Hello,

We sell robot kits to hobbyists and school clubs, and would like you to design a new one: a small servo-driven humanoid that walks on two legs. We expect to sell 500 a year.

It should stand about 400 mm tall. Please aim for 1.8 kg; above 2.2 kg our younger users find it awkward to catch. It needs seventeen driven joints. We leave it to you where they go, but it must step, stand on one foot, squat until the knees are bent 90°, raise each arm sideways to 120° from hanging, and turn its head 75° to either side. Standing on both feet, it should carry 100 g hung on each hand, even with the arm held straight out.

Our customers already own chargers for 7.4 V lithium packs with XT60 plugs, so it has to run from that voltage and plug. We need at least 5 minutes of hard walking on a charge. Changing the pack must take no tools and no opening up of the body. One switch must cut the power to all the joints.

Movements are stored poses, loaded from a computer over USB. After that the robot runs without a cable, started by a button on its body.

The owner builds it at a table with hand screwdrivers. There must be no soldering, pressing or gluing left to do. It will be used indoors, on dry, level floors, and it will fall over often. A damaged part must be replaceable with the same screwdrivers, and the wiring must stay put through the whole range of every joint.

Could you send us a design, with a frank list of what it does less well?

Kind regards

# The design

**Sharing out seventeen axes**

A foot stays flat during a sideways lean only if hip and ankle both roll, and during a squat only if hip, knee and ankle all pitch. That is five axes a leg. One turns the head, which leaves three for each arm: shoulder pitch, shoulder roll and elbow. Six a leg would add a hip that turns, but would leave two an arm and no elbow. I keep the elbow. The robot then has to turn by scuffing its feet.

**One foot sets the hip servo**

I estimate 1.98 kg in all: 1.05 kg of upper body and 0.465 kg in each leg. The hip roll axes are 78 mm apart. On one foot, the standing hip holds the upper body at 39 mm and the free leg at 78 mm: 10.3 N × 0.039 m + 4.6 N × 0.078 m = 0.76 N m.

I count on a servo holding a third of its stall torque. The leg servo, with 1.9 N m at stall, holds 0.63 N m and is too weak here. The hip roll therefore gets a larger servo, 46 × 28 × 32 mm, with 2.7 N m at stall and 0.9 N m held. Neck, arms and ankle roll use 1.4 N m servos.

**Folding the leg low down**

The hip pitch axis could sit beside the roll axis at the top of the leg. That gives a long stride, but thigh and shin would each be about 93 mm. With the knees at 90° and the load above the ankles, the knee would stand 66 mm ahead of the load: 15.2 N × 0.066 m / 2 = 0.50 N m a leg, most of what the servo holds.

Instead, a stiff thigh carries the pitch servo 94 mm below the roll axis, and the two folding links are 45.5 and 46.5 mm. The lever falls to 33 mm and the torque to 0.25 N m. Because the links are nearly equal, the body sinks almost straight down. The price is a short step.

**Two servos in one ankle**

The pitch servo's long end points down, and a roll servo under it would lift the ankle by at least 17 mm. I put it behind, with its axis 7 mm lower so that it swings clear of the knee servo. Its case is shorter than the others, 31 mm.

The foot is 106 × 67 mm and set 6 mm outward. With the legs plumb, 23 mm remains between the feet. The pitch servo holds the full weight up to 0.63 N m / 19.4 N = 32 mm ahead of or behind the ankle, and the roll servo up to 24 mm to the side. The poses must stay inside that.

**Holding joints on both sides**

A servo shaft alone is a poor hinge for a robot that falls. Hip pitch, knee and ankle pitch use servos with a through shaft and a disc horn at each end. Shoulder roll, elbow and hip roll have a horn on one side and a 3 × 7 × 2 mm flanged bearing on the other, carried by a turned boss in the servo. The ankle roll's bearing runs on a pin.

Neck and shoulder pitch hang on one horn. A second support there would have to reach round the servo, and would swing into the parts beside it, so this weak spot stays open: if a shaft bends in the fall tests, these joints need servos with a stronger output.

Forks and cradles are bent 0.1 mm a side wider than what they take. They slide on, and their screws draw the cheeks home.

**Forty kinds of bracket**

At 500 robots a year, forty moulds or dies make no sense. The brackets are laser-cut aluminium 5052-H32, bent where needed at an inside radius of one thickness, and anodised black. They are also the robot's skin.

Most are 1.5 mm thick. Feet, hip pads, forearm links and wrist plates are 2 mm. Pelvis, bearing plates and splice plates are 2.5 mm, because they are tapped. Thin sheet gets clinch nuts, about 5 mm or more from an edge. The fingers are cut from 8 mm plate.

The forearm link takes the elbow's stall torque across its two screw holes, where 21.2 mm of its 27 mm width remains: 1,400 N mm / (21.2 × 2² / 6 mm³) = 99 MPa, against a yield of about 190 MPa.

The forearm shell is the exception. Four a robot make 2,000 a year, all alike, so one ABS mould pays. It has 1.8 mm walls and 1° of draft. A splice plate joins the metal through it, so the shell carries no load.

**A pack that comes out sideways**

A pack taken out through the front would need the chest plate off, with its six screws. It lies in a drawer across the torso instead, held by one thumb screw, and slides out to the right once that arm is swung forward. A notch in the back cover leaves the XT60 plug and switch in reach. It is meant to serve the start button and USB socket too, which aren't in the model yet.

**Current and leads**

All seventeen servos together draw 40.6 A at stall and 13.5 A at a third of it. The two-cell, 1,300 mAh, 45C pack gives 58 A through a 50 A fuse. High-voltage servos run straight from it, with no converter. The main switch works a power transistor that feeds every servo socket. Each socket has its own 3 A fuse; the hungriest servo stalls at 2.9 A at 7.4 V. On a fresh pack's 8.4 V that becomes about 3.3 A, above the rating of fuse and plug, so the servos' current must be limited, or both parts rated higher, before release.

Each servo has one three-core lead, 2.2 mm thick. Five climb the back of each leg, with a bow at every joint they cross. The eye in the thigh passes a plug. At the knee, the ankle's roll servo leaves no room for that, so the leads are laid in through a 2.5 mm mouth, which a slit grommet then closes. The roll servo and elbow leads hang in 130 mm loops behind the shoulder.

**Building and repairing it**

We press in nuts, bearings, bosses and pins, set the thumb rivets, glue the battery's foam pad, draw the tie cords through their holes and solder the controller before packing. The owner then builds upward from the pelvis: hip forks, waist, torso with its servos and controller, head, legs, left arm, battery drawer, right arm. Then come the servo plugs, the torso's ties, back cover and chest. The drawer goes in before the right arm, which would hang in its way, but the battery's plug must go in last of all, and come out before any repair, so that no loose screw or driver can short a live controller. Both covers come off again with head and limbs in place.

**Check against the brief**

- Height: met. 28 mm to the ankle roll axis, 192 to the hip, 24.5 to the waist, 100.5 to the neck horn and 55 to the crown make 400 mm.
- Mass: the 1.8 kg aim is missed by about 0.18 kg; the 2.2 kg limit is met. Both rest on an estimate, to be weighed. Reaching the aim would take thinner brackets or weaker servos; would 1.98 kg suit you?
- Seventeen joints: met.
- Squat: met. The knee bends 100°. At 90°, hip and ankle need 45° each and have 60° and 50°. With the body upright, the slanted thigh sets the load about 18 mm behind the ankle, and the knee takes 15.2 N × 0.051 m / 2 = 0.39 N m of the 0.63 it holds.
- Arms and head: met, with 150° for the 120° asked and 90° for the 75°. An arm hangs plumb only when swung forward or back; beside the leg, the hand meets the thigh.
- Stepping and standing on one foot: to be tested. The hip uses 0.76 of 0.9 N m, and there is no balance sensor.
- 100 g a hand: met on torque, by calculation. With the arm level, 0.98 N × 0.19 m plus the arm's own 0.14 N m is 0.33 N m, against 0.47 N m held. With the arm hanging or out sideways the fingers point down, so the load has to be tied on. On one foot, a load in the far hand uses up the hip's reserve, so it shouldn't walk loaded.
- Running time: 1.3 Ah / 13.5 A = 5.8 minutes with every servo working hard, but a lithium pack should give up only about 80% of its charge. That leaves 4.6 minutes, under the 5 asked. Unless hard walking proves to draw 12.4 A or less, pack and drawer must grow.
- Voltage, plug, pack change and switch: met. The servos have no brakes, so the robot sags when switched off.
- USB loading and start button: both belong to the controller, but aren't drawn; their places at the notch have to be settled, then both tested.
- Hand tools: met for building and repairs, with cross-tip drivers and a 1.5 mm hex driver for the soles. Changing any servo in the legs, one at shoulder roll or elbow, a thigh web or a bracket that leads are tied to also means undoing a tie. Plain cable ties would have to be cut, and the usual releasable ones would catch on the screw heads at shoulder roll. All seven ties are therefore of 0.8 mm cord, knotted and undone by hand, with the ends tucked under; the cord's grip on the leads has to be tested. A bracket or servo with pressed-in parts is replaced together with them.
- Wiring: routed with slack at every joint; wear to be tested.
- Falls: to be tested, first at the neck and shoulder pitch shafts.

The controller also limits some combinations of knee, hip and ankle angles, as the folded leg would otherwise touch itself: backward hip swing and knee to 110° together, toe-down and knee to 120°, and, past 35° of toe-up with the knee under 50°, ankle roll and toe-up to 50°.

I need your answer on the weight before we release the kit, as a no would change brackets or servos; the model that follows has neither change.

design.py (build123d, millimetres) builds the pieces and their assembly, and ends with product, the parts list, where each made piece names the folder of its shop programs. Its other words: bodies: what moves as one, the first standing still; joins: how the copies of a body hold; joints: a tree, each at 0 in the pose drawn; flexible: thin and springy; stops: copies that meet at the end of a range; cables: drawn only; order: each copy with the way it comes from, and how far; show: about six seconds of the product at work; yearly: how many are made in a year; spec: the ratings, loads, sizes and flows of such a product; drives: what moves each axis; tools: tool points with their payload; balances: it walks, flies, swims or balances. Part 1 of 3:

FILE: design.py
"""17-axis bracket humanoid kit: hobby robot servos tied together by black anodised aluminium brackets.

x is the robot's left, y its back, z up.
"""
import math
from collections import defaultdict

from build123d import *


# ---- Stock and holes
SHEET, PLATE, TAP_PLATE = 1.5, 2, 2.5  # bent at an inside radius of one thickness; only the thickest is tapped
TAPPED, CLEAR, CLOSE = 2.5, 2.9, 2.7  # M2.5; ISO 273 medium, and fine where the screws clock a piece
M3, CLEAR_M3 = 3, 3.2
SOLE_HEAD = 5.6  # ISO 10642 M2.5
CLINCH_HOLE, CLINCH_EDGE, STANDOFF_EDGE = 4.2, 5, 6  # for M2.5 self-clinching nuts and standoffs, and from their middles to an edge
STANDOFF, SHORT_STANDOFF = 6, 4  # with the sheet that they sit in
PILOT_HOLE = 5.8  # centres a cheek on the 5.6 head of a horn's centre screw
PLAY = 0.1  # a side in every fork and cradle, which is bent to +0.3/0 inside: it slides on, and its screws draw the cheeks home
LEAD_IN = 0.6  # chamfers of horns and servo cases, over which the forks and cradles slide
SMALL_HOLE = 2
HUB_HOLE = 10  # round the hub of a horn or pivot boss
BREAK = 0.3  # chamfers of turned pieces
SPACER_D, SPACER_L = 4.5, 4

# ---- Servos: the output is z, the long end of the case -y
SERVO_SIDE, SERVO_FACE, SERVO_SHORT, SERVO_LONG = 12, 16, 13, 25  # from the middle of the output
HIP_SIDE, HIP_SHORT, HIP_LONG = 14, 12, 34
ANKLE_SHORT, ANKLE_LONG, ANKLE_ROWS = 10, 21, (5, -13)  # the ankle's roll servo has a shorter case
CASE_R, CASE_SEAM, CASE_THREAD = 3, 13, 5.5
FACE_ACROSS, FACE_SHORT, FACE_LONG = 9, 9, 20  # M2.5 in the faces
SIDE_ACROSS, SIDE_ROWS, MIDDLE_ROW = 8, (8.5, -15), -6  # M2.5 in the sides
HIP_ACROSS, HIP_ROWS = 11, (-5, -30)
JOURNAL_D, JOURNAL_FROM = 7, 6
SPLINE_TEETH, SPLINE_TIP, SPLINE_ROOT, SPLINE_END = 25, 5.9, 5.4, 19.3  # standard 25T servo spline, on which a horn sits without play
HORN_D, HORN_T, HORN_FACE, HORN_CIRCLE = 19, 2.5, 20.5, 14
HUB_D, SOCKET_DEPTH, SOCKET_MOUTH = 9, 3, 6.3
HORN_BACK = SPLINE_END - SOCKET_DEPTH - HORN_FACE
BEARING_D, BEARING_W, FLANGE_D, FLANGE_T, INNER_RING_D = 7, 2, 8.1, 0.5, 4.2  # F683
BEARING_SEAT = BEARING_D - 0.01  # N7
SPIGOT_D, SPIGOT_PRESS, SPIGOT_L, NOSE_L, BOSS_BORE, BOSS_CONE = 6, 0.04, 1.5, 0.3, 3.1, 1
BOSS_NOSE = HORN_FACE - FLANGE_T - SERVO_FACE
ON_HORN, ON_FACE = HORN_FACE + SHEET, SERVO_FACE + SHEET  # the outside of a plate that lies there
FORK_OUT, CRADLE_OUT = ON_HORN + PLAY, ON_FACE + PLAY
LEAD_D, LEAD_PITCH, POWER_D = 2.2, 2.3, 3.2  # three cores of 24 AWG; one of 14 AWG
WELL_D, WELL_DEPTH = 5, 3.5  # a lead leaves its case at the floor of a well, in which it starts to bend
LEAD_EXITS = {"Frame servo": ((0, SERVO_SHORT, 0), (0, 1, 0)), "Leg servo": ((SERVO_SIDE, 7, -7.5), (1, 0, 0)),
              "Ankle servo": ((SERVO_SIDE, -4, 8), (1, 0, 0)), "Hip servo": ((0, -27, -SERVO_FACE), (0, 0, -1))}  # the well's mouth and the way out

# ---- The pose, in degrees
HIP_ROLL, KNEE_BEND = 6.5, 4
ARM_PITCH = {1: 10, -1: 4}  # left, right
ARM_ROLL = {1: 24.5, -1: 16}
ELBOW_BEND = {1: 9, -1: -1}

# ---- Legs
HIP_X, HIP_Y = 39, 3
THIGH, THIGH_SLANT, KNEE_LINK, SHIN, ANKLE_HEIGHT = 96, 10.5, 45.5, 46.5, 35
HIP_FORK_W, HIP_FORK_UP, HIP_FORK_DOWN, HIP_FORK_SCREWS, HIP_FORK_EYE = 27, 20.5, 28, (16, 24), (9.5, 7)
PAD_HALF, PAD_TOP, PAD_BOTTOM = 15.5, 3, -35
STRAP_FRONT, STRAP_BACK, STRAP_FOOT = 5, 18, -46
WEB_TOP, WEB_DROP, WEB_FRONT, WEB_BACK, WEB_TAB = 51, 18, -14, 18, 13  # from the hip pitch axis, along and across the thigh
WEB_HOLES = [(-3, 43), (13, 43)]
THIGH_HOLES = [(-7, 60), (-13, 17), (-12, 10)]  # spare, in the broad plate
KNEE_FORK_W, KNEE_FORK_REACH, KNEE_CRADLE_W = 27, 28, 26
KNEE_SCREWS, KNEE_HOLES = (16, 14), [(7, -12), (5, -22)]
EYE_OUT, EYE_SLOT, GROMMET_WALL, GROMMET_LIP = 10, (14, 5.5), 0.8, 0.6  # cable eyes, which pass a servo plug
THIGH_EYE = WEB_BACK + EYE_OUT / 2
KNEE_TAB_W, KNEE_TAB_ROOT, KNEE_TAB_BEND, KNEE_EYE = 20, 15, 60, 9  # the knee's eye lies so far along a tab that is bent down, clear of the ankle's roll servo
EYE_MOUTH = 2.5  # the leads are laid into the knee's eye through it, and the grommet shuts it
SHIN_W = 28
ANKLE_FRONT = -14.5
ROLL_SERVO_Y, ROLL_DROP = SERVO_SIDE + 0.5 + SERVO_FACE, 7  # the roll axis lies below the pitch axis, so that its servo swings clear of the knee's
ROLL_HEIGHT = ANKLE_HEIGHT - ROLL_DROP
PIN_D, PIN_HEAD_D, PIN_HEAD_T, PIN_LEAD, PIN_PRESS, RING_PLAY = 4, 6, 0.8, 0.2, 0.03, 0.02  # the bearing's inner ring slides on
PIN_SHOULDER = SHEET + NOSE_L
PIN_TIP = PIN_SHOULDER + BEARING_W
CHEEK_IN = ANKLE_FRONT - NOSE_L - FLANGE_T - TAP_PLATE
CHEEK_W, CHEEK_TOP, CHEEK_SCREWS = 30, 15.5, [(-10, 10.5), (10, 10.5)]
HEEL_W, HEEL_BASE_W, HEEL_FROM = 20, 31, 46
BASE_W, BASE_FRONT, BASE_BACK = 36, -13, 32
BASE_SCREWS = [(side * (width / 2 - CLINCH_EDGE), y) for side in (-1, 1) for width, y in ((BASE_W, -7), (BASE_W, 26), (HEEL_BASE_W, HEEL_FROM - CLINCH_EDGE))]
FOOT_W, FOOT_TOE, FOOT_HEEL, FOOT_OFFSET, FOOT_R = 67, -51, 55, 6, 5
FOOT_HOLE_X, FOOT_HOLE_Y, FOOT_HOLE_D = 26.5, (-39, -21, 3, 27, 46), 3.5

# ---- Pelvis and torso: heights count from the top of the pelvis tab
PELVIS_W, PELVIS_FRONT, PELVIS_BACK = 102, -13, 21
TAB_W, TAB_FRONT, TAB_H, TAB_RETURN, TAIL_Y, TAIL_H = 27, -19, 35, 9, 27, 29
LOOM_Z, LOOM_HALF = -13, 9  # the tie that holds the legs' leads to the tail
WAIST_SCREWS = [(x, y) for x in (-7, 7) for y in (-6, 13)]
SADDLE_HALF, SADDLE_FLARE, SADDLE_SIDE = 15, 23, 24
CLIP_FROM, CLIP_TAB, CLIP_SCREW = 4.5, 15, (10, 14.5)  # from the clip's face, and up the saddle's side
YOKE_SCREWS = [(-14.5, 19), (14.5, 19)]
WAIST_HOLES, WAIST_HOLE_D = [(-7.5, 18.5), (7.5, 18.5)], 4
CHEST_FRONT, YOKE_FRONT, CHEST_HALF, DECK, JOGGLE = -28.5, -26, 48, 105, (38.5, 46)
NOTCH_HALF, NOTCH_FLOOR, LIP = 19.5, 100.5, 14
CHEST_EDGE = [(17, 9, 3), (24, 17, 8), (30.5, 33, 6), (30.5, 48.5, 3), (CHEST_HALF, 72, 4)]
WINDOW_HALF, WINDOW_FOOT, WINDOW_TOP, WINDOW_R = 15.5, 27, 49, 2
BACK_IN = 28.5
BACK_OUT = BACK_IN + SHEET
SHOULDER_Y, SHOULDER_Z, HOLDER_X, HOLDER_H, HOLDER_FLANGE = 5.5, 90, 55.5, 26, 21
CORNER_X, CORNER_FRONT, CORNER_BACK = 40.5, 4.5, 6.5  # the chest's corner screws, above the shoulder axis
TRAY_HALF, TRAY_FRONT, TRAY_BACK, TRAY_FOOT, TRAY_TOP = 38, -5, 50, 39, 74
APRON_HALF, APRON_FOOT, APRON_TOP, APRON_SCREWS = 19, 21, 60, [(-13, 55), (13, 55)]
APRON_Y = TRAY_FRONT + SHEET - SHORT_STANDOFF
FLOOR_HALF, FLOOR_END, NECK_GAP = 31, 28, (-16.5, 27)
TRAY_SCREWS, COVER_SCREWS = {1: [(9, 44), (19, 55)], -1: [(20, 69)]}, [(45, 44), (44, 79)]
TRAY_SLIT, TRAY_HOLE = (31, 48, 13), (42, 60)  # in the left side; the slit's middle and length
BACK_TABS = {1: (4, TRAY_FOOT, 60), -1: (14, 64, TRAY_TOP)}  # front end, foot and top; the right one lies above the door
DOOR_BACK, DOOR_TOP, DOOR_SCREW = 29, 63.5, (35, 45)  # the battery's doorway in the right side
DRAWER_PLAY, DRAWER_LIP, DRAWER_FACE_TOP, PULL_TAB = 0.4, 6.5, 53.5, (14, 12, 57.5)  # the tab's width, reach and height
COVER_FROM, COVER_BACK, COVER_TOP, COVER_NOTCH = 39, 56, 88, (21, 59.5)
BACK_SLOT_Z = 96.5
BACK_EYE, LIP_FROM = (16.5, 94.5), 21
ARM_TIE, ARM_TIE_TAB, DRIVER_ROOM = (47.5, 51.5, 91), (51, 16), 3.5  # on a tab of each tray side: its reach and height, and the room left in line with the chest's rear screw
NECK_Y, NECK_Z, SHELF_W, SHELF_DROP = 1, 80, 26, 15
SHELF_SCREWS = [(-8, 87), (8, 87)]
NECK_STAY = (NECK_Y + SIDE_ROWS[1], NECK_Z - SIDE_ACROSS)  # a screw from the tray into the neck servo's side

# ---- Neck and head: heights count from the neck horn's face
NECK_BACK = 8
HEAD_HALF, HEAD_FRONT, HEAD_BACK, HEAD_TOP, HEAD_NAPE, HEAD_JAW, HEAD_CHIN = 18, -17, 16, 55, 44.5, 17.5, 14
NECK_SCREWS, HEAD_BACK_SCREW = [(-4.5, 22), (-4.5, 45.5)], (8, 46)
NECK_HALF, NECK_FRONT, NECK_H = HEAD_HALF - STANDOFF, NECK_SCREWS[1][0] - STANDOFF_EDGE, NECK_SCREWS[1][1] + STANDOFF_EDGE

# ---- Arms
SHOULDER_OUT, SHOULDER_TILT, SHOULDER_FIN = 21, 10, 18  # from the pitch horn's face to the roll axis; the servo leans outward
CAP_HALF, CAP_TOP, CAP_FOOT = 15.5, 14.7, -20
ARM_FORK_W, UPPER_REACH, ELBOW_REACH, ARM_SCREWS = 26, 31, 37, (14, 26)
TIE_Z, TIE_HALF = 22.5, 5.5  # two holes in each cheek of the elbow fork
UPPER_TIE_Z = 16.5  # two in the rear cheek of the upper arm fork, between the paths of the roll servo's screws
WRIST, WRIST_SET, LINK_W, LINK_TOP = 29, 5, 27, 13  # the forearm shell is screwed on 5 degrees forward
WRIST_CIRCLE, WRIST_SPREAD = 21, 35
SHELL_HALF, SHELL_DEEP, SHELL_TOP, SHELL_FOOT, SHELL_WALL, DRAFT = 15.5, 11.5, 5.5, -37.5, 1.8, 1
SHELL_STEP, STEP_IN, STEP_DOWN = -33.5, 0.8, 1.5  # from here on the sides are set in and the face is set down
SHELL_R, EDGE_R, ROOT_R = 3, 1.5, 0.6
SHELL_POSTS = [(y, z) for y in (-9, 9) for z in (-3, -30)]
POST_D, PIN_WAIST = 5, 6  # the mould's pins meet at the waist
DOWEL_AT, DOWEL_D, DOWEL_L, DOWEL_PLAY, DOWEL_POST = (9, -16), 2, 2, 0.3, 4.5
SPLICE_HALF, SPLICE_TOP, SPLICE_FOOT, SPLICE_WINDOW = 12.5, 3.5, -33.5, (3.5, -13, -29.5)
WRIST_PLATE_SCREWS = [(-7.5, -23), (7.5, -23)]
WRIST_PLATE_W, WRIST_PLATE_TOP, WRIST_BEND_Z, WRIST_BEND, WRIST_TONGUE = 28, -16, -38, 9, 21
HAND_HALF, HAND_TOP, KNUCKLE, HAND_SCREW, FINGER_SCREW, FINGER_PITCH = 15.5, -10, -40, -15, -35, 8.5
THUMBS, THUMB_SLANT, THUMB_RIVET = {-1: (32, -39.5), 1: (28.5, -44)}, 45, 17.5  # their tips; the rivet counts from the longer one's
RIVET = (2, 3.5, 1.2)  # shank, head and its height
FINGER_T, FINGER_W, FINGER_ROOT = 8, 6.5, -29
FINGER_JOINTS = [(4.75, KNUCKLE - 1.5), (6, -53), (10.5, -62.5), (17.5, -70.5)]

# ---- Electrics
VOLTS = 7.4
SERVOS = {"Frame servo": (1.4, 2.0, 0.15), "Ankle servo": (1.4, 2.0, 0.15), "Leg servo": (1.9, 2.8, 0.15), "Hip servo": (2.7, 2.9, 0.2)}  # N m and A at stall, s per 60 degrees
BOARD_W, BOARD_H, BOARD_T, BOARD_R, BOARD_Z = 67, 53, 1.6, 2, 64.5
BOARD_HOLES = [(side * x, y) for side in (-1, 1) for x, y in ((26.5, -23), (29.5, 22.5))]
HAND_OF = {1: "left", -1: "right"}
PORT_PITCH, LEG_PORT, ARM_PORT, NECK_PORT = 6.8, (27.5, -15.8), (9, 20.5), (0, 9.9)  # the first of each row, on the right; the board is seen from the back
LEG_LEADS, ARM_LEADS = ["ankle roll", "ankle pitch", "knee", "hip pitch", "hip roll"], ["shoulder pitch", "shoulder roll", "elbow"]
PORTS = {**{f"{hand} {joint}": (-s * LEG_PORT[0], LEG_PORT[1] + k * PORT_PITCH, 0) for s, hand in HAND_OF.items() for k, joint in enumerate(LEG_LEADS)},
         **{f"{hand} {joint}": (-s * (ARM_PORT[0] + k * PORT_PITCH), ARM_PORT[1], 90) for s, hand in HAND_OF.items() for k, joint in enumerate(ARM_LEADS)},
         "neck": (*NECK_PORT, 0)}  # each joint's socket, J11 first: its place and turn
PORT_L, PORT_W, PORT_H, PLUG_H = 9.9, 5.75, 7, 9.8  # JST XH, three poles
XT_W, XT_H, XT_L, XT_NOSE, XT_GRIP, XT_PITCH, XT_PIN_D = 15.6, 8.2, 16.4, 7.4, 16, 7.2, 2.7  # XT60; the socket's mouth is flush with the board's lower edge
POWER_PORT = XT_L - BOARD_H / 2
SWITCH, SWITCH_AT, KNOB, KNOB_H, SWITCH_TRAVEL = (6.6, 12.7, 6.35), (-15, -19.5), 3.86, 5.08, 2.4  # C&K 1101M2
SWITCH_PINS, SWITCH_PIN_D = (4.7, 0, -4.7), 1.85
BATTERY, BATTERY_R, PAD, PAD_GAP = (66, 27, 20), 2, (16, 12, 4), 3  # the foam is squeezed by a quarter
BATTERY_AT = (BATTERY[0] / 2 - TRAY_HALF, (BACK_IN + TRAY_FRONT + SHEET) / 2, TRAY_FOOT + 2 * SHEET)
BATTERY_LEADS = (20, 58)  # where they leave the pack's right end
DRAWER_END = BATTERY[0] - TRAY_HALF + PAD_GAP

FRONT, SIDE, TOP = Plane.XZ, Plane.YZ, Plane.XY  # sketches in (x, z), (y, z) and (x, y)
X, Y, Z = Vector(1, 0, 0), Vector(0, 1, 0), Vector(0, 0, 1)
FAR = 150
sin, cos = (lambda a: math.sin(math.radians(a))), (lambda a: math.cos(math.radians(a)))


# ---------------------------------------------------------------- Sketches and features
def outline(*corners):
    """A face through corners (u, v), or (u, v, radius) where they are rounded."""
    spots, turns = [Vector(c[0], c[1]) for c in corners], []
    for k, (spot, corner) in enumerate(zip(spots, corners)):
        back, ahead = (spots[k - 1] - spot).normalized(), (spots[(k + 1) % len(spots)] - spot).normalized()
        if len(corner) > 2 and corner[2]:
            half = math.acos(back.dot(ahead)) / 2
            run, rise = corner[2] / math.tan(half), corner[2] / math.sin(half) - corner[2]
            turns.append((spot + back * run, spot + (back + ahead).normalized() * rise, spot + ahead * run))
        else:
            turns.append((spot,))
    edges = []
    for turn, following in zip(turns, turns[1:] + turns[:1]):
        if len(turn) == 3:
            edges.append(Edge.make_three_point_arc(*turn))
        if (following[0] - turn[-1]).length > 1e-5:
            edges.append(Edge.make_line(turn[-1], following[0]))
    return Face(Wire(edges))


def rectangle(u0, v0, u1, v1, r=0):
    return outline((u0, v0, r), (u1, v0, r), (u1, v1, r), (u0, v1, r))


def symmetric(*half):
    """An outline from the corners of its right half, bottom to top."""
    return outline(*half, *[(-c[0], *c[1:]) for c in reversed(half)])


def strip(*path, thick=SHEET):
    """The section of a bent strip: path runs along one face, and the metal lies to its left."""
    spots = [Vector(*p) for p in path]
    ways = [(b - a).normalized() for a, b in zip(spots, spots[1:])]
    near, far = [], []
    for spot, before, after in zip(spots, ways[:1] + ways, ways + ways[-1:]):
        other, turn = spot + Z.cross(before + after) * (thick / (1 + before.dot(after))), before.cross(after).Z
        radii = (0, 0) if abs(turn) < 1e-9 else (2 * thick, thick) if turn > 0 else (thick, 2 * thick)
        near.append((spot.X, spot.Y, radii[0]))
        far.append((other.X, other.Y, radii[1]))
    return outline(*near, *reversed(far))


def level(plane, at):
    """The sketch plane, moved to that coordinate."""
    return plane.offset(-at if plane is FRONT else at)


def pad(plane, face, start, end, mode=Mode.ADD):
    """Extrudes a sketch between two coordinates."""
    with BuildSketch(level(plane, (start + end) / 2)) as sketch:
        add(face)
    extrude(sketch.sketch, amount=abs(end - start) / 2, both=True, mode=mode)


def pocket(plane, face, start=-FAR, end=FAR):
    pad(plane, face, start, end, Mode.SUBTRACT)


def trim(plane, face, start=-FAR, end=FAR):
    """Cuts away all that lies outside the sketch."""
    pocket(plane, rectangle(-FAR, -FAR, FAR, FAR).cut(face), start, end)


def holes(plane, points, d, start=-FAR, end=FAR):
    with BuildSketch() as sketch:
        with Locations(*points):
            Circle(d / 2)
    pocket(plane, sketch.sketch, start, end)


def slots(plane, points, length, width, start=-FAR, end=FAR, angle=0):
    with BuildSketch() as sketch:
        with Locations(*points):
            SlotOverall(length, width, rotation=angle)
    pocket(plane, sketch.sketch, start, end)


def turned(*corners, mode=Mode.ADD):
    """Revolves corners (diameter, z) about the z axis."""
    revolve(FRONT * outline(*[(c[0] / 2, *c[1:]) for c in corners]), Axis.Z, mode=mode)


def grid(across, along, centre=(0, 0)):
    return [(centre[0] + i * across / 2, centre[1] + j * along / 2) for i in (-1, 1) for j in (-1, 1)]


def both(x, z):
    return [(-x, z), (x, z)]


def horn_holes(centre=(0, 0), start=0):
    return [(centre[0] + HORN_CIRCLE / 2 * cos(start + a), centre[1] + HORN_CIRCLE / 2 * sin(start + a)) for a in (0, 180, 270, 90)]


FACE_HOLES = [(-FACE_ACROSS, FACE_SHORT), (FACE_ACROSS, -FACE_LONG), (FACE_ACROSS, FACE_SHORT), (-FACE_ACROSS, -FACE_LONG)]
SIDE_HOLES = [(u, v) for v in SIDE_ROWS for u in (-SIDE_ACROSS, SIDE_ACROSS)]
ALL_SIDE_HOLES = [*SIDE_HOLES, (-SIDE_ACROSS, MIDDLE_ROW), (SIDE_ACROSS, MIDDLE_ROW)]
ANKLE_HOLES = [(u, v) for v in ANKLE_ROWS for u in (-SIDE_ACROSS, SIDE_ACROSS)]
HIP_HOLES = [(u, v) for u in (-HIP_ACROSS, HIP_ACROSS) for v in HIP_ROWS]
THIGH_SCREWS = [(u, -v) for u, v in FACE_HOLES[:2]]


def spline():
    steps = 2 * SPLINE_TEETH
    return [(d / 2 * cos(360 * k / steps), d / 2 * sin(360 * k / steps)) for k, d in enumerate([SPLINE_TIP, SPLINE_ROOT] * SPLINE_TEETH)]


def cheek(width, down, up):
    """A cheek with a round end, down below its axis."""
    return symmetric((width / 2, -down, width / 2), (width / 2, up))


# ---------------------------------------------------------------- Joint pieces
def make_pivot_boss():
    """Pressed into the servo's rear face at z = 0; a fork's bearing rides up its cone, and its nose carries the inner ring"""
    spigot = SPIGOT_D + SPIGOT_PRESS
    with BuildPart() as boss:
        turned((BOSS_BORE, -SPIGOT_L), (spigot - 2 * BREAK, -SPIGOT_L), (spigot, BREAK - SPIGOT_L), (spigot, 0), (HUB_D, 0), (HUB_D, BOSS_NOSE - BOSS_CONE), (INNER_RING_D, BOSS_NOSE), (BOSS_BORE, BOSS_NOSE))
    return boss.part


def make_ankle_pin():
    """Its head bears on the inside of the ankle cradle at z = 0."""
    with BuildPart() as pin:
        turned((0, -PIN_HEAD_T), (PIN_HEAD_D, -PIN_HEAD_T), (PIN_HEAD_D, 0), (PIN_D + PIN_PRESS, 0), (PIN_D + PIN_PRESS, SHEET), (PIN_D - PIN_LEAD, PIN_SHOULDER),
               (M3 - RING_PLAY, PIN_SHOULDER), (M3 - RING_PLAY, PIN_TIP - BREAK), (M3 - 2 * PIN_LEAD, PIN_TIP), (0, PIN_TIP))
    return pin.part


# ---------------------------------------------------------------- Legs
def make_hip_fork():
    """About the hip roll axis; the horn is in front, the bearing behind."""
    with BuildPart() as fork:
        pad(SIDE, strip((FORK_OUT, -HIP_FORK_W / 2), (FORK_OUT, HIP_FORK_UP), (-FORK_OUT, HIP_FORK_UP), (-FORK_OUT, -HIP_FORK_DOWN)), -HIP_FORK_W / 2, HIP_FORK_W / 2)
        trim(FRONT, cheek(HIP_FORK_W, HIP_FORK_DOWN, HIP_FORK_UP + 1), -FAR, 0)
        trim(FRONT, cheek(HIP_FORK_W, HIP_FORK_W / 2, HIP_FORK_UP + 1), 0, FAR)
        holes(FRONT, horn_holes(), CLOSE)
        holes(FRONT, [(0, 0)], CLEAR_M3, -FAR, 0)
        holes(FRONT, [(0, 0)], BEARING_SEAT, 0, FAR)
        holes(FRONT, both(*HIP_FORK_EYE), CLEAR_M3, 0, FAR)
        holes(TOP, grid(*HIP_FORK_SCREWS), CLEAR)
    return fork.part


def make_hip_disc():
    with BuildPart() as disc:
        with BuildSketch():
            Circle(HIP_FORK_W / 2)
        extrude(amount=SHEET)
        holes(TOP, horn_holes(), CLOSE)
        holes(TOP, [(0, 0)], CLEAR_M3)
    return disc.part


def make_hip_pad(window=False):
    with BuildPart() as plate:
        pad(SIDE, symmetric((PAD_HALF, PAD_BOTTOM, 3), (PAD_HALF, PAD_TOP, 8)), 0, SERVO_FACE - HIP_SIDE)
        holes(SIDE, HIP_HOLES, CLEAR)
        if window:
            pocket(SIDE, symmetric((7, PAD_BOTTOM + 3, 2), (7, -25, 2), (12.5, -25, 2), (12.5, -10, 2), (7, -10, 2), (7, PAD_TOP - 3, 2)))
    return plate.part


def make_hip_frame():
    """The lighter pad under the broad thigh plate"""
    return make_hip_pad(window=True)


def on_thigh(y, z, *radius):
    """A place measured from the middle of the hip servo's output, as measured along and across the slanted thigh."""
    return (y * cos(THIGH_SLANT) - z * sin(THIGH_SLANT), THIGH + y * sin(THIGH_SLANT) + z * cos(THIGH_SLANT), *radius)


def thigh_plate(front_edge, hip_screws):
    """About the hip pitch axis, z up the thigh; the front edge runs from the hip down."""
    end = SERVO_SHORT
    pad(SIDE, outline((-end, -end, 4), (end, -end, 8), (end, 16, 3), (WEB_BACK, 21, 3), (WEB_BACK, 38, 8), on_thigh(STRAP_BACK, STRAP_FOOT, 8), on_thigh(STRAP_BACK, 0, 5.5), *front_edge), 0, SHEET)
    holes(SIDE, [(0, 0)], HUB_HOLE)
    holes(SIDE, [*THIGH_SCREWS, *WEB_HOLES, (WEB_HOLES[1][0], 27), *[on_thigh(*p) for p in hip_screws]], CLEAR)


def make_thigh_plate():
    """On the left of each thigh; a strap reaches up to the rear screws of the hip servo. Both legs share it, though it narrows the gap inside the right one"""
    root = on_thigh(STRAP_FRONT, (WEB_TOP - THIGH - STRAP_FRONT * sin(THIGH_SLANT)) / cos(THIGH_SLANT), 3)
    with BuildPart() as plate:
        thigh_plate([on_thigh(STRAP_FRONT, 0, 5.5), root, (WEB_FRONT, WEB_TOP, 3), (WEB_FRONT, WEB_TOP - WEB_DROP, 2), (-9, 24, 3), (-9, 8, 3), (-SERVO_SHORT, 3, 3)], HIP_HOLES[2:])
    return plate.part


def make_broad_thigh_plate():
    with BuildPart() as plate:
        thigh_plate([on_thigh(-SERVO_FACE, 0, 5.5), on_thigh(-SERVO_FACE, -HIP_LONG, 8), (WEB_FRONT, WEB_TOP, 8), (WEB_FRONT, WEB_TOP - WEB_DROP, 3), (-17, 27, 5)], HIP_HOLES)
        holes(SIDE, THIGH_HOLES, SMALL_HOLE)
    return plate.part


def make_thigh_web():
    """A tray between the thigh plates: front lip, two side tabs and a cable eye; its top is z = 0."""
    half, relief = SERVO_FACE - 0.25, WEB_HOLES[0][0] - CLINCH_EDGE - SHEET
    flat = SERVO_FACE - 2 * SHEET - 0.75
    with BuildPart() as web:
        pad(SIDE, strip((WEB_BACK + EYE_OUT, 0), (WEB_FRONT, 0), (WEB_FRONT, -WEB_DROP)), -half, half)
        trim(TOP, symmetric((half, WEB_FRONT - 1), (half, relief), (flat, relief, 0.7), (flat, WEB_BACK + EYE_OUT, 3)))
        pad(FRONT, strip((SERVO_FACE, -WEB_TAB), (SERVO_FACE, 0), (-SERVO_FACE, 0), (-SERVO_FACE, -WEB_TAB)), relief + SHEET, WEB_BACK)
        holes(SIDE, [(u, v - WEB_TOP) for u, v in WEB_HOLES], CLINCH_HOLE)
        slots(TOP, [(0, THIGH_EYE)], *EYE_SLOT)
    return web.part


def make_knee_fork():
    """About the hip pitch axis, with a horn on each cheek; the inner cheek has four spare holes."""
    half = KNEE_FORK_W / 2
    with BuildPart() as fork:
        pad(FRONT, strip((-FORK_OUT, half), (-FORK_OUT, -KNEE_FORK_REACH), (FORK_OUT, -KNEE_FORK_REACH), (FORK_OUT, half)), -half, half)
        trim(SIDE, symmetric((half, -KNEE_FORK_REACH - 1), (half, half, half)))
        holes(SIDE, [(0, 0)], PILOT_HOLE)
        holes(SIDE, horn_holes(), CLOSE)
        holes(SIDE, [p for spot in KNEE_HOLES for p in both(*spot)], SMALL_HOLE, 0, FAR)
        holes(TOP, grid(*KNEE_SCREWS), CLEAR)
    return fork.part


KNEE_EYE_PLANE = Plane(Pos(0, KNEE_TAB_ROOT, KNEE_LINK - KNEE_FORK_REACH) * Rot(-KNEE_TAB_BEND, 0, 0) * Pos(0, KNEE_EYE, -SHEET))  # on the tab's underside


def make_knee_cradle():
    """About the knee axis; the servo slides in from below."""
    half, top, foot = KNEE_CRADLE_W / 2, KNEE_LINK - KNEE_FORK_REACH, 1 - SERVO_LONG
    tip = KNEE_EYE_PLANE.from_local_coords((0, EYE_OUT / 2, SHEET))
    with BuildPart() as cradle:
        pad(FRONT, strip((CRADLE_OUT, foot), (CRADLE_OUT, top), (-CRADLE_OUT, top), (-CRADLE_OUT, foot)), -half, half)
        trim(SIDE, symmetric((half, foot, 3), (half, top + 1)))
        slots(SIDE, [(0, foot)], HUB_HOLE - 2 * foot, HUB_HOLE, angle=90)
        pad(SIDE, strip((tip.Y, tip.Z), (KNEE_TAB_ROOT, top), (0, top)), -KNEE_TAB_W / 2, KNEE_TAB_W / 2)
        fillet(cradle.edges().filter_by(Axis(tip, KNEE_EYE_PLANE.z_dir)).group_by(Axis.Y)[-1], 3)
        slots(KNEE_EYE_PLANE, [(0, 0)], *EYE_SLOT, -SHEET, 2 * SHEET)
        pocket(KNEE_EYE_PLANE, rectangle(-EYE_MOUTH / 2, 0, EYE_MOUTH / 2, EYE_OUT), -SHEET, 2 * SHEET)
        holes(SIDE, FACE_HOLES, CLEAR)
        holes(TOP, grid(*KNEE_SCREWS), CLINCH_HOLE)
    return cradle.part


def make_shin_plate():
    """The knee axis is the origin; a horn at each end."""
    half = SHIN_W / 2
    with BuildPart() as plate:
        pad(SIDE, rectangle(-half, -SHIN - half, half, half, half), 0, SHEET)
        holes(SIDE, [(0, 0), (0, -SHIN)], PILOT_HOLE)
        holes(SIDE, [*horn_holes(), *horn_holes((0, -SHIN))], CLOSE)
        holes(SIDE, both(8, -SHIN / 2), CLEAR)
    return plate.part


ANKLE_FACE_SCREWS = [FACE_HOLES[2], FACE_HOLES[1]]
ANKLE_SIDE_SCREWS = [(ROLL_SERVO_Y - SIDE_ACROSS, v - ROLL_DROP) for v in ANKLE_ROWS]


def make_ankle_cradle():
    """About the ankle pitch axis; the pitch servo slides in from above, and behind it the cheeks are cut down to pass under the knee."""
    (last, upper), foot, step = ANKLE_SIDE_SCREWS[0], 1.5 - SERVO_LONG, SERVO_SIDE + 1
    back, low = last + 4, upper + 4
    with BuildPart() as cradle:
        pad(TOP, strip((-CRADLE_OUT, back), (-CRADLE_OUT, ANKLE_FRONT), (CRADLE_OUT, ANKLE_FRONT), (CRADLE_OUT, back)), foot, SERVO_SHORT)
        trim(SIDE, outline((ANKLE_FRONT - 1, foot), (back, foot, 3), (back, low, 3), (step, low, 3), (step, SERVO_SHORT, 3), (ANKLE_FRONT - 1, SERVO_SHORT)))
        slots(SIDE, [(0, SERVO_SHORT)], HUB_HOLE + 2 * SERVO_SHORT, HUB_HOLE, angle=90)
        holes(SIDE, ANKLE_FACE_SCREWS + ANKLE_SIDE_SCREWS, CLEAR)
        holes(FRONT, [(0, -ROLL_DROP)], PIN_D)
    return cradle.part


def make_bearing_plate():
    """Carries the ankle's front bearing behind the foot fork's cheek"""
    with BuildPart() as plate:
        pad(FRONT, symmetric((5.5, -6.5, 3), (CHEEK_W / 2 - 1, CHEEK_TOP - 7, 3), (CHEEK_W / 2 - 1, CHEEK_TOP - 1, 3)), 0, TAP_PLATE)
        holes(FRONT, [(0, 0)], BEARING_SEAT)
        holes(FRONT, CHEEK_SCREWS, TAPPED)
    return plate.part


def make_foot_fork():
    """About the ankle roll axis; the horn is behind."""
    front, back, base = CHEEK_IN - SHEET, ROLL_SERVO_Y + FORK_OUT, PLATE - ROLL_HEIGHT
    with BuildPart() as fork:
        pad(SIDE, strip((front, CHEEK_TOP), (front, base), (back, base), (back, HEEL_W / 2)), -BASE_W / 2, BASE_W / 2)
        trim(TOP, symmetric((CHEEK_W / 2, front - 1), (CHEEK_W / 2, BASE_FRONT, 1), (BASE_W / 2, BASE_FRONT, 2), (BASE_W / 2, BASE_BACK, 1.5), (HEEL_BASE_W / 2, BASE_BACK, 0.8),
                            (HEEL_BASE_W / 2, HEEL_FROM, 3), (HEEL_W / 2, HEEL_FROM, 1), (HEEL_W / 2, back + 1)))
        trim(FRONT, symmetric((CHEEK_W / 2, base - 1), (CHEEK_W / 2, CHEEK_TOP, 5)), -FAR, BASE_FRONT - 1.5)
        trim(FRONT, symmetric((HEEL_W / 2, base - 1), (HEEL_W / 2, HEEL_W / 2, HEEL_W / 2)), HEEL_FROM + 1.2, FAR)
        holes(FRONT, [*CHEEK_SCREWS, (0, base + 8.5)], CLEAR, -FAR, 0)
        holes(FRONT, [(0, CHEEK_TOP - 5), (0, CHEEK_TOP - 9.5)], SMALL_HOLE, -FAR, 0)
        holes(FRONT, [(0, 0)], PILOT_HOLE, 0, FAR)
        holes(FRONT, horn_holes(), CLOSE, 0, FAR)
        holes(TOP, BASE_SCREWS, CLINCH_HOLE)
        pocket(TOP, rectangle(-11, -1, 11, 20, 4))
    return fork.part


def make_foot(side=1):
    """The sole is z = 0, under the ankle."""
    with BuildPart() as foot:
        pad(TOP, rectangle(FOOT_OFFSET - FOOT_W / 2, FOOT_TOE, FOOT_OFFSET + FOOT_W / 2, FOOT_HEEL, FOOT_R), 0, PLATE)
        holes(TOP, [(FOOT_OFFSET + x, y) for x in (-FOOT_HOLE_X, FOOT_HOLE_X) for y in FOOT_HOLE_Y], FOOT_HOLE_D)
        slots(TOP, [(0, CHEEK_IN - 3)], 8, 3)
        holes(TOP, both(8, CHEEK_IN - 3), CLOSE)
        with Locations(*[Location((x, y, 0), (180, 0, 0)) for x, y in BASE_SCREWS]):
            CounterSinkHole(CLEAR / 2, SOLE_HEAD / 2, counter_sink_angle=90)
        if side < 0:
            mirror(about=Plane.YZ, mode=Mode.REPLACE)
    return foot.part


def make_left_foot():
    return make_foot(1)


def make_right_foot():
    return make_foot(-1)


# ---------------------------------------------------------------- Pelvis and torso
def make_pelvis():
    """Its underside is z = 0; a tail hangs at the back."""
    with BuildPart() as pelvis:
        pad(SIDE, strip((TAIL_Y, TAP_PLATE - TAIL_H), (TAIL_Y, TAP_PLATE), (PELVIS_FRONT, TAP_PLATE), thick=TAP_PLATE), -PELVIS_W / 2, PELVIS_W / 2)
        trim(TOP, symmetric((PELVIS_W / 2, PELVIS_FRONT, 4), (PELVIS_W / 2, PELVIS_BACK, 4), (TAB_W / 2, PELVIS_BACK, 0.8), (TAB_W / 2, TAIL_Y + 1)))
        trim(FRONT, symmetric((TAB_W / 2, TAP_PLATE - TAIL_H, 3), (TAB_W / 2, TAP_PLATE + 1)), PELVIS_BACK + 1.5, FAR)
        holes(TOP, [p for side in (-1, 1) for p in grid(*HIP_FORK_SCREWS, (side * HIP_X, HIP_Y))], TAPPED)
        holes(TOP, WAIST_SCREWS, TAPPED)
        holes(FRONT, both(LOOM_HALF, LOOM_Z + TAP_PLATE + SHEET), CLEAR)
    return pelvis.part


def make_pelvis_tab():
    with BuildPart() as tab:
        pad(SIDE, strip((PELVIS_BACK - 2, 0), (TAB_FRONT, 0), (TAB_FRONT, -TAB_H), (TAB_RETURN, -TAB_H)), -TAB_W / 2, TAB_W / 2)
        trim(TOP, symmetric((TAB_W / 2, TAB_FRONT - 1), (TAB_W / 2, TAB_RETURN, 2)), -FAR, -TAB_H / 2)
        holes(TOP, WAIST_SCREWS, CLEAR, -SHEET, 0)
        holes(FRONT, [(-7, 5.5 - TAB_H), (7, 5.5 - TAB_H)], CLEAR)
    return tab.part


def saddle_side(side):
    """On the outside of the saddle's flared side: x along it to the back (or front), y up its slope, z outward."""
    return Plane((side * SADDLE_HALF, 0, 0), x_dir=(0, side, 0), z_dir=(side * cos(SADDLE_FLARE), 0, -sin(SADDLE_FLARE)))


SADDLE_SCREWS = [(YOKE_FRONT + SHEET + CLIP_SCREW[0], CLIP_SCREW[1]), (BACK_IN - CLIP_SCREW[0], CLIP_SCREW[1])]


def make_waist_saddle():
    rim = (SADDLE_HALF + SADDLE_SIDE * sin(SADDLE_FLARE), SADDLE_SIDE * cos(SADDLE_FLARE))
    with BuildPart() as saddle:
        pad(FRONT, strip((-rim[0], rim[1]), (-SADDLE_HALF, 0), (SADDLE_HALF, 0), rim), YOKE_FRONT + 3 * SHEET, BACK_IN - 2 * SHEET)
        holes(TOP, WAIST_SCREWS, CLEAR)
        for side in (-1, 1):
            holes(saddle_side(side), [(side * y, up) for y, up in SADDLE_SCREWS], CLEAR, -2 * SHEET, SHEET)
    return saddle.part


def make_waist_clip():
    """A rigid angle bracket, screwed at its face, y = 0, and at two slanted tabs inside the saddle."""
    root = 3 * SHEET
    edge = [(SADDLE_HALF + up * sin(SADDLE_FLARE) - root * cos(SADDLE_FLARE), up * cos(SADDLE_FLARE) + root * sin(SADDLE_FLARE)) for up in (CLIP_FROM, SADDLE_SIDE)]
    with BuildPart() as clip:
        pad(FRONT, symmetric(*edge), 0, SHEET)
        across = Plane((SADDLE_HALF, 0, 0), x_dir=saddle_side(1).z_dir, z_dir=saddle_side(1).y_dir)
        pad(across, strip((-root, 0), (-SHEET, 0), (-SHEET, CLIP_TAB)), CLIP_FROM, SADDLE_SIDE)
        holes(saddle_side(1), [CLIP_SCREW], CLINCH_HOLE, -root, 0)
        split(bisect_by=Plane.YZ)
        mirror(about=Plane.YZ)
        holes(FRONT, YOKE_SCREWS, CLINCH_HOLE, 0, SHEET)
        holes(FRONT, WAIST_HOLES, WAIST_HOLE_D, 0, SHEET)
    return clip.part


def make_chest(window=True):
    """Breast plate, joggled yoke, two shoulder decks and their rear lips. The window is cut after bending."""
    rear = BACK_OUT + SHEET
    with BuildPart() as chest:
        pad(SIDE, strip((rear, DECK - LIP), (rear, DECK), (CHEST_FRONT, DECK), (CHEST_FRONT, JOGGLE[1]), (YOKE_FRONT, JOGGLE[0]), (YOKE_FRONT, CHEST_EDGE[0][1])), -CHEST_HALF, CHEST_HALF)
        trim(FRONT, symmetric(*CHEST_EDGE, (CHEST_HALF, DECK + 1)))
        pocket(FRONT, symmetric((NOTCH_HALF, NOTCH_FLOOR, 1), (NOTCH_HALF, DECK + 1)), -FAR, 0)
        pocket(FRONT, symmetric((NOTCH_HALF, 0), (NOTCH_HALF, DECK + 1)), 0, FAR)
        pocket(FRONT, symmetric((LIP_FROM, 0), (LIP_FROM, DECK + 1)), BACK_IN - 2, FAR)
        trim(FRONT, Sketch([rectangle(side * LIP_FROM, DECK - LIP, side * CHEST_HALF, DECK + 5, 3) for side in (-1, 1)]), BACK_OUT, FAR)
        if window:
            pocket(FRONT, rectangle(-WINDOW_HALF, WINDOW_FOOT, WINDOW_HALF, WINDOW_TOP, WINDOW_R))
        holes(FRONT, both(CORNER_X, SHOULDER_Z + CORNER_FRONT) + YOKE_SCREWS, CLEAR, -FAR, 0)
        holes(FRONT, both(24, 32), SMALL_HOLE, -FAR, 0)
        holes(FRONT, both(CORNER_X, SHOULDER_Z + CORNER_BACK), CLEAR, 0, FAR)
        holes(TOP, both(36, -10) + both(36, 0), SMALL_HOLE)
    return chest.part


def on_board(x, y):
    """A place on the controller, as (x, z) in the torso; its parts face the back."""
    return (-x, BOARD_Z + y)


def make_back_plate():
    inside = TRAY_HALF - SHEET
    relief, shoulders = inside - 2 * SHEET - 1, SHOULDER_Z - HOLDER_H / 2
    with BuildPart() as plate:
        pad(FRONT, symmetric((13, 1.5, 3), (22, 10, 8), (36, 28, 6), (36, TRAY_FOOT - 2, 1), (relief, TRAY_FOOT - 2, 1), (relief, shoulders, 1),
                             (CHEST_HALF, shoulders, 2), (CHEST_HALF, DECK - 2 * SHEET, 1), (LIP_FROM - 0.5, DECK - 2 * SHEET), (LIP_FROM - 2, DECK - SHEET)), BACK_IN, BACK_OUT)
        for side, (end, foot, top) in BACK_TABS.items():
            path = [(side * inside, end), (side * inside, BACK_OUT), (side * (relief - 1), BACK_OUT)]
            pad(TOP, strip(*path[::side]), foot, top)
            holes(SIDE, TRAY_SCREWS[side], CLINCH_HOLE, 0, side * FAR)
        holes(FRONT, [*both(CORNER_X, SHOULDER_Z + CORNER_BACK), *both(CORNER_X, SHOULDER_Z - CORNER_BACK), *SHELF_SCREWS, *YOKE_SCREWS], CLEAR)
        holes(FRONT, WAIST_HOLES, WAIST_HOLE_D)
        holes(FRONT, [on_board(*p) for p in BOARD_HOLES], CLINCH_HOLE)
        slots(FRONT, [(0, BACK_SLOT_Z)], 21, 6)
        slots(FRONT, both(*BACK_EYE), *EYE_SLOT, angle=90)
        pocket(FRONT, symmetric((23, 66, 3), (23, 80, 3)))  # air for the controller
        for x in (-20, 20):
            pocket(FRONT, rectangle(x - 2.75, 23, x + 2.75, 31, 1.5))
    return plate.part


def make_battery_tray():
    """Front wall with one floor for the battery's drawer and a stay for the neck servo; two long sides flank the controller and end in tabs for the arms' leads."""
    relief, low, inside = FLOOR_HALF + SHEET, NECK_Z - SERVO_FACE - 0.5, TRAY_HALF - SHEET
    (stay_y, stay_z), (tie_x, tie_y, tie_z), (reach, high) = NECK_STAY, ARM_TIE, ARM_TIE_TAB
    root, foot, top = tie_y - 2 * SHEET - 1, tie_z - high / 2, SHOULDER_Z + CORNER_BACK - DRIVER_ROOM
    with BuildPart() as tray:
        pad(TOP, strip((-TRAY_HALF, TRAY_BACK), (-TRAY_HALF, TRAY_FRONT), (TRAY_HALF, TRAY_FRONT), (TRAY_HALF, TRAY_BACK)), TRAY_FOOT, top)
        trim(SIDE, outline((TRAY_FRONT - 1, TRAY_FOOT), (TRAY_BACK, TRAY_FOOT, 3), (TRAY_BACK, TRAY_TOP - 3, 3), (root, TRAY_TOP, 2), (root, top), (root - 7, top, 4), (root - 12, TRAY_TOP, 3), (TRAY_FRONT - 1, TRAY_TOP)))
        pocket(FRONT, rectangle(NECK_GAP[0], low, NECK_GAP[1], FAR, 1))
        pocket(FRONT, symmetric((relief, TRAY_FOOT - 1), (relief, TRAY_FOOT + 4.5, 0.7)))
        pocket(SIDE, rectangle(TRAY_FRONT - 3, 0, DOOR_BACK, DOOR_TOP, 1), -FAR, -relief)
        pad(SIDE, strip((TRAY_FRONT, TRAY_FOOT + 6), (TRAY_FRONT, TRAY_FOOT), (FLOOR_END, TRAY_FOOT)), -FLOOR_HALF, FLOOR_HALF)
        for side in (-1, 1):
            pad(TOP, strip(*[(side * tie_x, tie_y), (side * inside, tie_y), (side * inside, root - 1)][::side]), foot, top)
            pad(FRONT, rectangle(side * (CORNER_X + DRIVER_ROOM), foot, side * reach, foot + high, 2), tie_y - SHEET, tie_y)
            holes(SIDE, TRAY_SCREWS[side] + COVER_SCREWS, CLEAR, 0, side * FAR)
        pad(TOP, strip((-SERVO_SIDE, stay_y - 4), (-SERVO_SIDE, TRAY_FRONT + SHEET), (-2 * SERVO_SIDE, TRAY_FRONT + SHEET)), stay_z - 4.5, stay_z + 4.5)
        holes(SIDE, [NECK_STAY], CLEAR)
        holes(SIDE, [DOOR_SCREW], CLINCH_HOLE, -FAR, 0)
        holes(SIDE, [TRAY_HOLE], SMALL_HOLE, 0, FAR)
        slots(SIDE, [TRAY_SLIT[:2]], TRAY_SLIT[2], SMALL_HOLE, 0, FAR, 90)
        holes(FRONT, APRON_SCREWS, CLINCH_HOLE)
        holes(FRONT, grid(2 * tie_x, 2 * TIE_HALF, (0, tie_z)), SMALL_HOLE)
    return tray.part


def make_apron():
    """Hangs in front of the tray, behind the chest's window."""
    with BuildPart() as apron:
        pad(FRONT, rectangle(-APRON_HALF, APRON_FOOT, APRON_HALF, APRON_TOP, 3), APRON_Y - SHEET, APRON_Y)
        holes(FRONT, APRON_SCREWS, CLEAR)
    return apron.part


def make_battery_door():
    """A drawer for the pack. Its face shuts the tray's right side, with a tab to pull it by and an ear for the thumb screw; its far wall shields the pack from the left side's screws.
    A finger pushes the pack out through its floor"""
    face, floor, end = -TRAY_HALF - SHEET, TRAY_FOOT + SHEET, DRAWER_END + SHEET
    front, back = TRAY_FRONT + SHEET + DRAWER_PLAY, BACK_IN - DRAWER_PLAY
    (tab_w, reach, tab_z), (ear_y, ear_z), relief = PULL_TAB, DOOR_SCREW, 2 * SHEET + 0.5
    first, last, ear = front + relief, back - relief, DOOR_SCREW[0] - DOOR_BACK - 0.5
    with BuildPart() as door:
        pad(FRONT, strip((face, DRAWER_FACE_TOP), (face, floor), (end, floor), (end, BATTERY_AT[2] + BATTERY[2])), first, last)
        pad(FRONT, strip((face - reach, tab_z - SHEET), (face, tab_z - SHEET), (face, floor + relief)), first, first + tab_w)
        fillet(door.edges().filter_by(Axis.Z).group_by(Axis.X)[0], 3)
        pad(SIDE, outline((last - 1, floor + relief), (ear_y - ear, floor + relief, 1), (ear_y - ear, ear_z - ear, 3), (ear_y + ear, ear_z - ear, 4), (ear_y + ear, DRAWER_FACE_TOP, 5), (last - 1, DRAWER_FACE_TOP)), face, face + SHEET)
        pad(SIDE, strip((front, floor + DRAWER_LIP), (front, floor), (back, floor), (back, floor + DRAWER_LIP)), face + relief + 1, end - relief - 1)
        slots(TOP, [BATTERY_AT[:2]], 46, 16, floor, floor + SHEET)
        holes(SIDE, [DOOR_SCREW], CLEAR)
    return door.part


def make_back_cover():
    """A channel with vents. Its notch leaves battery plug, main switch, start button and USB socket to the fingers"""
    side, (half, high) = TRAY_HALF - SHEET, COVER_NOTCH
    with BuildPart() as cover:
        pad(TOP, strip((side, COVER_FROM), (side, COVER_BACK), (-side, COVER_BACK), (-side, COVER_FROM)), TRAY_FOOT, COVER_TOP)
        trim(SIDE, rectangle(COVER_FROM, TRAY_FOOT, FAR / 2, COVER_TOP, 2))
        pocket(FRONT, symmetric((half + 3, TRAY_FOOT - 1), (half + 3, TRAY_FOOT), (half, TRAY_FOOT, 2), (half, high, 4)))
        holes(SIDE, COVER_SCREWS, CLINCH_HOLE)
        slots(FRONT, [(across, (high + COVER_TOP) / 2) for across in range(-24, 25, 6)], 17, 3, angle=90)
    return cover.part


HOLDER_SCREWS = [(v, u) for u, v in FACE_HOLES]


def make_shoulder_holder():
    """On the face of the shoulder pitch servo, whose long end points forward."""
    front, back, inward = CHEST_FRONT + SHORT_STANDOFF - SHOULDER_Y, BACK_IN - SHOULDER_Y, CORNER_X - HOLDER_X
    with BuildPart() as holder:
        pad(TOP, strip((-HOLDER_FLANGE, front), (SHEET, front), (SHEET, back), (-HOLDER_FLANGE, back)), -HOLDER_H / 2, HOLDER_H / 2)
        holes(SIDE, [(0, 0)], HUB_HOLE)
        holes(SIDE, HOLDER_SCREWS, CLEAR)
        holes(FRONT, [(inward, -CORNER_FRONT), (inward, CORNER_FRONT)], CLINCH_HOLE, -FAR, 0)
        holes(FRONT, [(inward, -CORNER_BACK), (inward, CORNER_BACK)], CLINCH_HOLE, 0, FAR)
    return holder.part

def make_neck_shelf():
    """On the face of the neck servo."""
    back = BACK_IN - NECK_Y
    with BuildPart() as shelf:
        pad(SIDE, strip((back, -SHELF_DROP), (back, SHEET), (-SERVO_LONG, SHEET)), -SHELF_W / 2, SHELF_W / 2)
        trim(TOP, symmetric((SHELF_W / 2, -SERVO_LONG, 3), (SHELF_W / 2, back + 1)))
        holes(TOP, [(0, 0)], HUB_HOLE)
        holes(TOP, FACE_HOLES, CLEAR)
        holes(FRONT, [(x, z - NECK_Z - SERVO_FACE) for x, z in SHELF_SCREWS], CLINCH_HOLE)
    return shelf.part


def make_battery_pad():
    """On the drawer's far wall; it holds the pack against the face"""
    length, width, thick = PAD
    with BuildPart() as foam:
        pad(TOP, rectangle(-length / 2, -width / 2, length / 2, width / 2, 2), 0, thick)
    return foam.part


def make_controller():
    with BuildPart() as board:
        pad(TOP, rectangle(-BOARD_W / 2, -BOARD_H / 2, BOARD_W / 2, BOARD_H / 2, BOARD_R), 0, BOARD_T)
        holes(TOP, BOARD_HOLES, CLOSE)
        holes(TOP, both(XT_PITCH / 2, POWER_PORT), XT_PIN_D)
        holes(TOP, [(SWITCH_AT[0], SWITCH_AT[1] + y) for y in SWITCH_PINS], SWITCH_PIN_D)
    return board.part


# ---------------------------------------------------------------- Neck and head
def make_neck_fork():
    with BuildPart() as fork:
        pad(FRONT, strip((-NECK_HALF, NECK_H), (-NECK_HALF, 0), (NECK_HALF, 0), (NECK_HALF, NECK_H)), NECK_FRONT, NECK_BACK)
        trim(SIDE, outline((NECK_FRONT, -1), (NECK_BACK, -1), (NECK_BACK, NECK_H, 3), (NECK_FRONT, NECK_H, 3)))
        holes(TOP, [(0, 0)], PILOT_HOLE)
        holes(TOP, horn_holes(start=45), CLOSE)
        holes(SIDE, NECK_SCREWS, CLINCH_HOLE)
    return fork.part


def make_head():
    flat = HEAD_HALF - 2 * SHEET
    with BuildPart() as head:
        pad(TOP, strip((-HEAD_HALF, HEAD_BACK), (-HEAD_HALF, HEAD_FRONT), (HEAD_HALF, HEAD_FRONT), (HEAD_HALF, HEAD_BACK)), HEAD_JAW, HEAD_TOP)
        trim(SIDE, outline((HEAD_FRONT - 1, HEAD_JAW), (1, HEAD_JAW, 4), (HEAD_BACK, HEAD_NAPE, 6), (HEAD_BACK, HEAD_TOP, 1.5), (HEAD_FRONT - 1, HEAD_TOP)))
        pad(FRONT, symmetric((flat - 2.5, HEAD_CHIN, 2), (flat, HEAD_JAW)), HEAD_FRONT, HEAD_FRONT + SHEET)
        holes(SIDE, [*NECK_SCREWS, HEAD_BACK_SCREW], CLEAR)
    return head.part


def make_head_back():
    side, (front, foot) = HEAD_HALF - SHEET, (v - CLINCH_EDGE for v in HEAD_BACK_SCREW)
    with BuildPart() as back:
        pad(TOP, strip((side, front), (side, HEAD_BACK), (-side, HEAD_BACK), (-side, front)), foot, HEAD_TOP)
        holes(SIDE, [HEAD_BACK_SCREW], CLINCH_HOLE)
    return back.part


# ---------------------------------------------------------------- Arms
def leaning(u, v, *radius):
    """A place on the roll servo, in the shoulder fork."""
    return (u * cos(SHOULDER_TILT) - v * sin(SHOULDER_TILT), u * sin(SHOULDER_TILT) + v * cos(SHOULDER_TILT), *radius)


def make_shoulder_fork(side=1):
    """About the shoulder roll axis; its web lies on the pitch horn, and the servo slides in from outside."""
    end, foot, root, half = SERVO_SIDE + 1, 1 - SERVO_LONG, 4 - SHOULDER_OUT, HOLDER_H / 2
    lower = [(-SHOULDER_OUT - 1, -half), (root, -half), leaning(-end, foot, 3), leaning(end, foot, 5)]
    with BuildPart() as fork:
        pad(TOP, strip((2 * end, CRADLE_OUT), (-SHOULDER_OUT, CRADLE_OUT), (-SHOULDER_OUT, -CRADLE_OUT), (2 * end, -CRADLE_OUT)), 2 * foot, SHOULDER_FIN)
        trim(FRONT, outline(*lower, leaning(end, SERVO_SHORT, 3), (0, half), (-SHOULDER_OUT - 1, half)), -FAR, 0)
        trim(FRONT, outline(*lower, (leaning(end, SHOULDER_FIN)[0], SHOULDER_FIN, 4), (-end, SHOULDER_FIN, 3), (root, half), (-SHOULDER_OUT - 1, half)), 0, FAR)
        slots(FRONT, [leaning(end, 0)], HUB_HOLE + 2 * end, HUB_HOLE, angle=SHOULDER_TILT)
        holes(FRONT, [leaning(*p) for p in FACE_HOLES], CLEAR)
        holes(SIDE, [(0, 0)], PILOT_HOLE)
        holes(SIDE, horn_holes(), CLOSE)
        if side < 0:
            mirror(about=Plane.YZ, mode=Mode.REPLACE)
    return fork.part


def make_left_shoulder_fork():
    return make_shoulder_fork(1)


def make_right_shoulder_fork():
    return make_shoulder_fork(-1)


CAP_OUT = SERVO_SIDE + SPACER_L + SHEET


def make_shoulder_cap():
    with BuildPart() as cap:
        pad(FRONT, strip((CAP_OUT, CAP_FOOT), (CAP_OUT, CAP_TOP), (-SERVO_SIDE, CAP_TOP)), -CAP_HALF, CAP_HALF)
        trim(SIDE, symmetric((CAP_HALF, CAP_FOOT, 2), (CAP_HALF, CAP_TOP + 1)))
        trim(TOP, rectangle(-SERVO_SIDE, -CAP_HALF, 2 * CAP_OUT, CAP_HALF, 2))
        holes(SIDE, SIDE_HOLES, CLEAR)
        holes(SIDE, both(SIDE_ACROSS, MIDDLE_ROW), SMALL_HOLE)
        slots(TOP, [(-SERVO_SIDE, 0)], WELL_D + 2 * SERVO_SIDE, WELL_D, 0, FAR)  # passes the roll servo's lead
    return cap.part


def arm_fork(reach, web_hole):
    """About its axis, the web below; the bearing is in front, the horn behind."""
    half = ARM_FORK_W / 2
    pad(SIDE, strip((-FORK_OUT, half), (-FORK_OUT, -reach), (FORK_OUT, -reach), (FORK_OUT, half)), -half, half)
    trim(FRONT, symmetric((half, -reach - 1), (half, half, half)))
    holes(FRONT, horn_holes(), CLOSE)
    holes(FRONT, [(0, 0)], BEARING_SEAT, -FAR, 0)
    holes(FRONT, [(0, 0)], PILOT_HOLE, 0, FAR)
    holes(TOP, grid(*ARM_SCREWS), web_hole)


def make_upper_arm_fork():
    with BuildPart() as fork:
        arm_fork(UPPER_REACH, CLEAR)
        holes(FRONT, both(TIE_HALF, -UPPER_TIE_Z), SMALL_HOLE, 0, FAR)
    return fork.part


def make_elbow_fork():
    with BuildPart() as fork:
        arm_fork(ELBOW_REACH, CLINCH_HOLE)
        holes(FRONT, [(0, -TIE_Z - 2.5)], 4)
        holes(FRONT, [*both(TIE_HALF, -TIE_Z), (0, 2.5 - TIE_Z)], SMALL_HOLE)
    return fork.part


def wrist_holes(turn=0):
    return [(WRIST_CIRCLE / 2 * sin(turn + a), -WRIST_CIRCLE / 2 * cos(turn + a)) for a in (-WRIST_SPREAD, WRIST_SPREAD)]


LINK_SCREWS = both(SIDE_ACROSS, -MIDDLE_ROW)


def make_forearm_link():
    """About the elbow axis, on the side of the elbow servo; thick enough for the servo's stall."""
    half = LINK_W / 2
    with BuildPart() as link:
        pad(SIDE, symmetric((half, -WRIST - half, half), (half, LINK_TOP, 5)), 0, PLATE)
        holes(SIDE, LINK_SCREWS, CLEAR)
        holes(SIDE, both(6, 0), SMALL_HOLE)
        holes(SIDE, [(y, z - WRIST) for y, z in [(0, 0), *wrist_holes(-WRIST_SET)]], CLOSE)
    return link.part


def make_splice_plate():
    """Joins forearm link and wrist plate metal to metal, so that the shell, which is screwed to its other face, carries nothing"""
    half, top, foot = SPLICE_WINDOW
    with BuildPart() as plate:
        pad(SIDE, rectangle(-SPLICE_HALF, SPLICE_FOOT, SPLICE_HALF, SPLICE_TOP, 3.5), -TAP_PLATE, 0)
        holes(SIDE, [(0, 0), *wrist_holes(), *WRIST_PLATE_SCREWS, *SHELL_POSTS], TAPPED)
        pocket(SIDE, rectangle(-half, foot, half, top, 2))
    return plate.part


def shell_solid(inset=0):
    """One half of the forearm shell, or its hollow, standing on its rim; y is up the forearm."""
    with BuildPart() as solid:
        for foot, top, narrow, low in ((SHELL_STEP, SHELL_TOP, 0, 0), (SHELL_FOOT, SHELL_FOOT / 2, STEP_IN, STEP_DOWN)):
            wide = SHELL_HALF - narrow - inset
            block = extrude(rectangle(-wide, foot + inset, wide, top - inset, SHELL_R - inset), amount=SHELL_DEEP - low - inset, dir=Z, taper=DRAFT, mode=Mode.PRIVATE)
            add(block.fillet(ROOT_R if inset else EDGE_R, block.edges().group_by(Axis.Z)[-1]))
    return solid.part


def drafted(places, d, start, end, mode=Mode.SUBTRACT, draft=DRAFT):
    """Pins that are d across at the start and widen toward the end."""
    radii = (d / 2, d / 2 + abs(end - start) * math.tan(math.radians(draft)))
    with Locations(*[(x, y, (start + end) / 2) for x, y in places]):
        Cone(*(radii if end > start else radii[::-1]), abs(end - start), mode=mode)
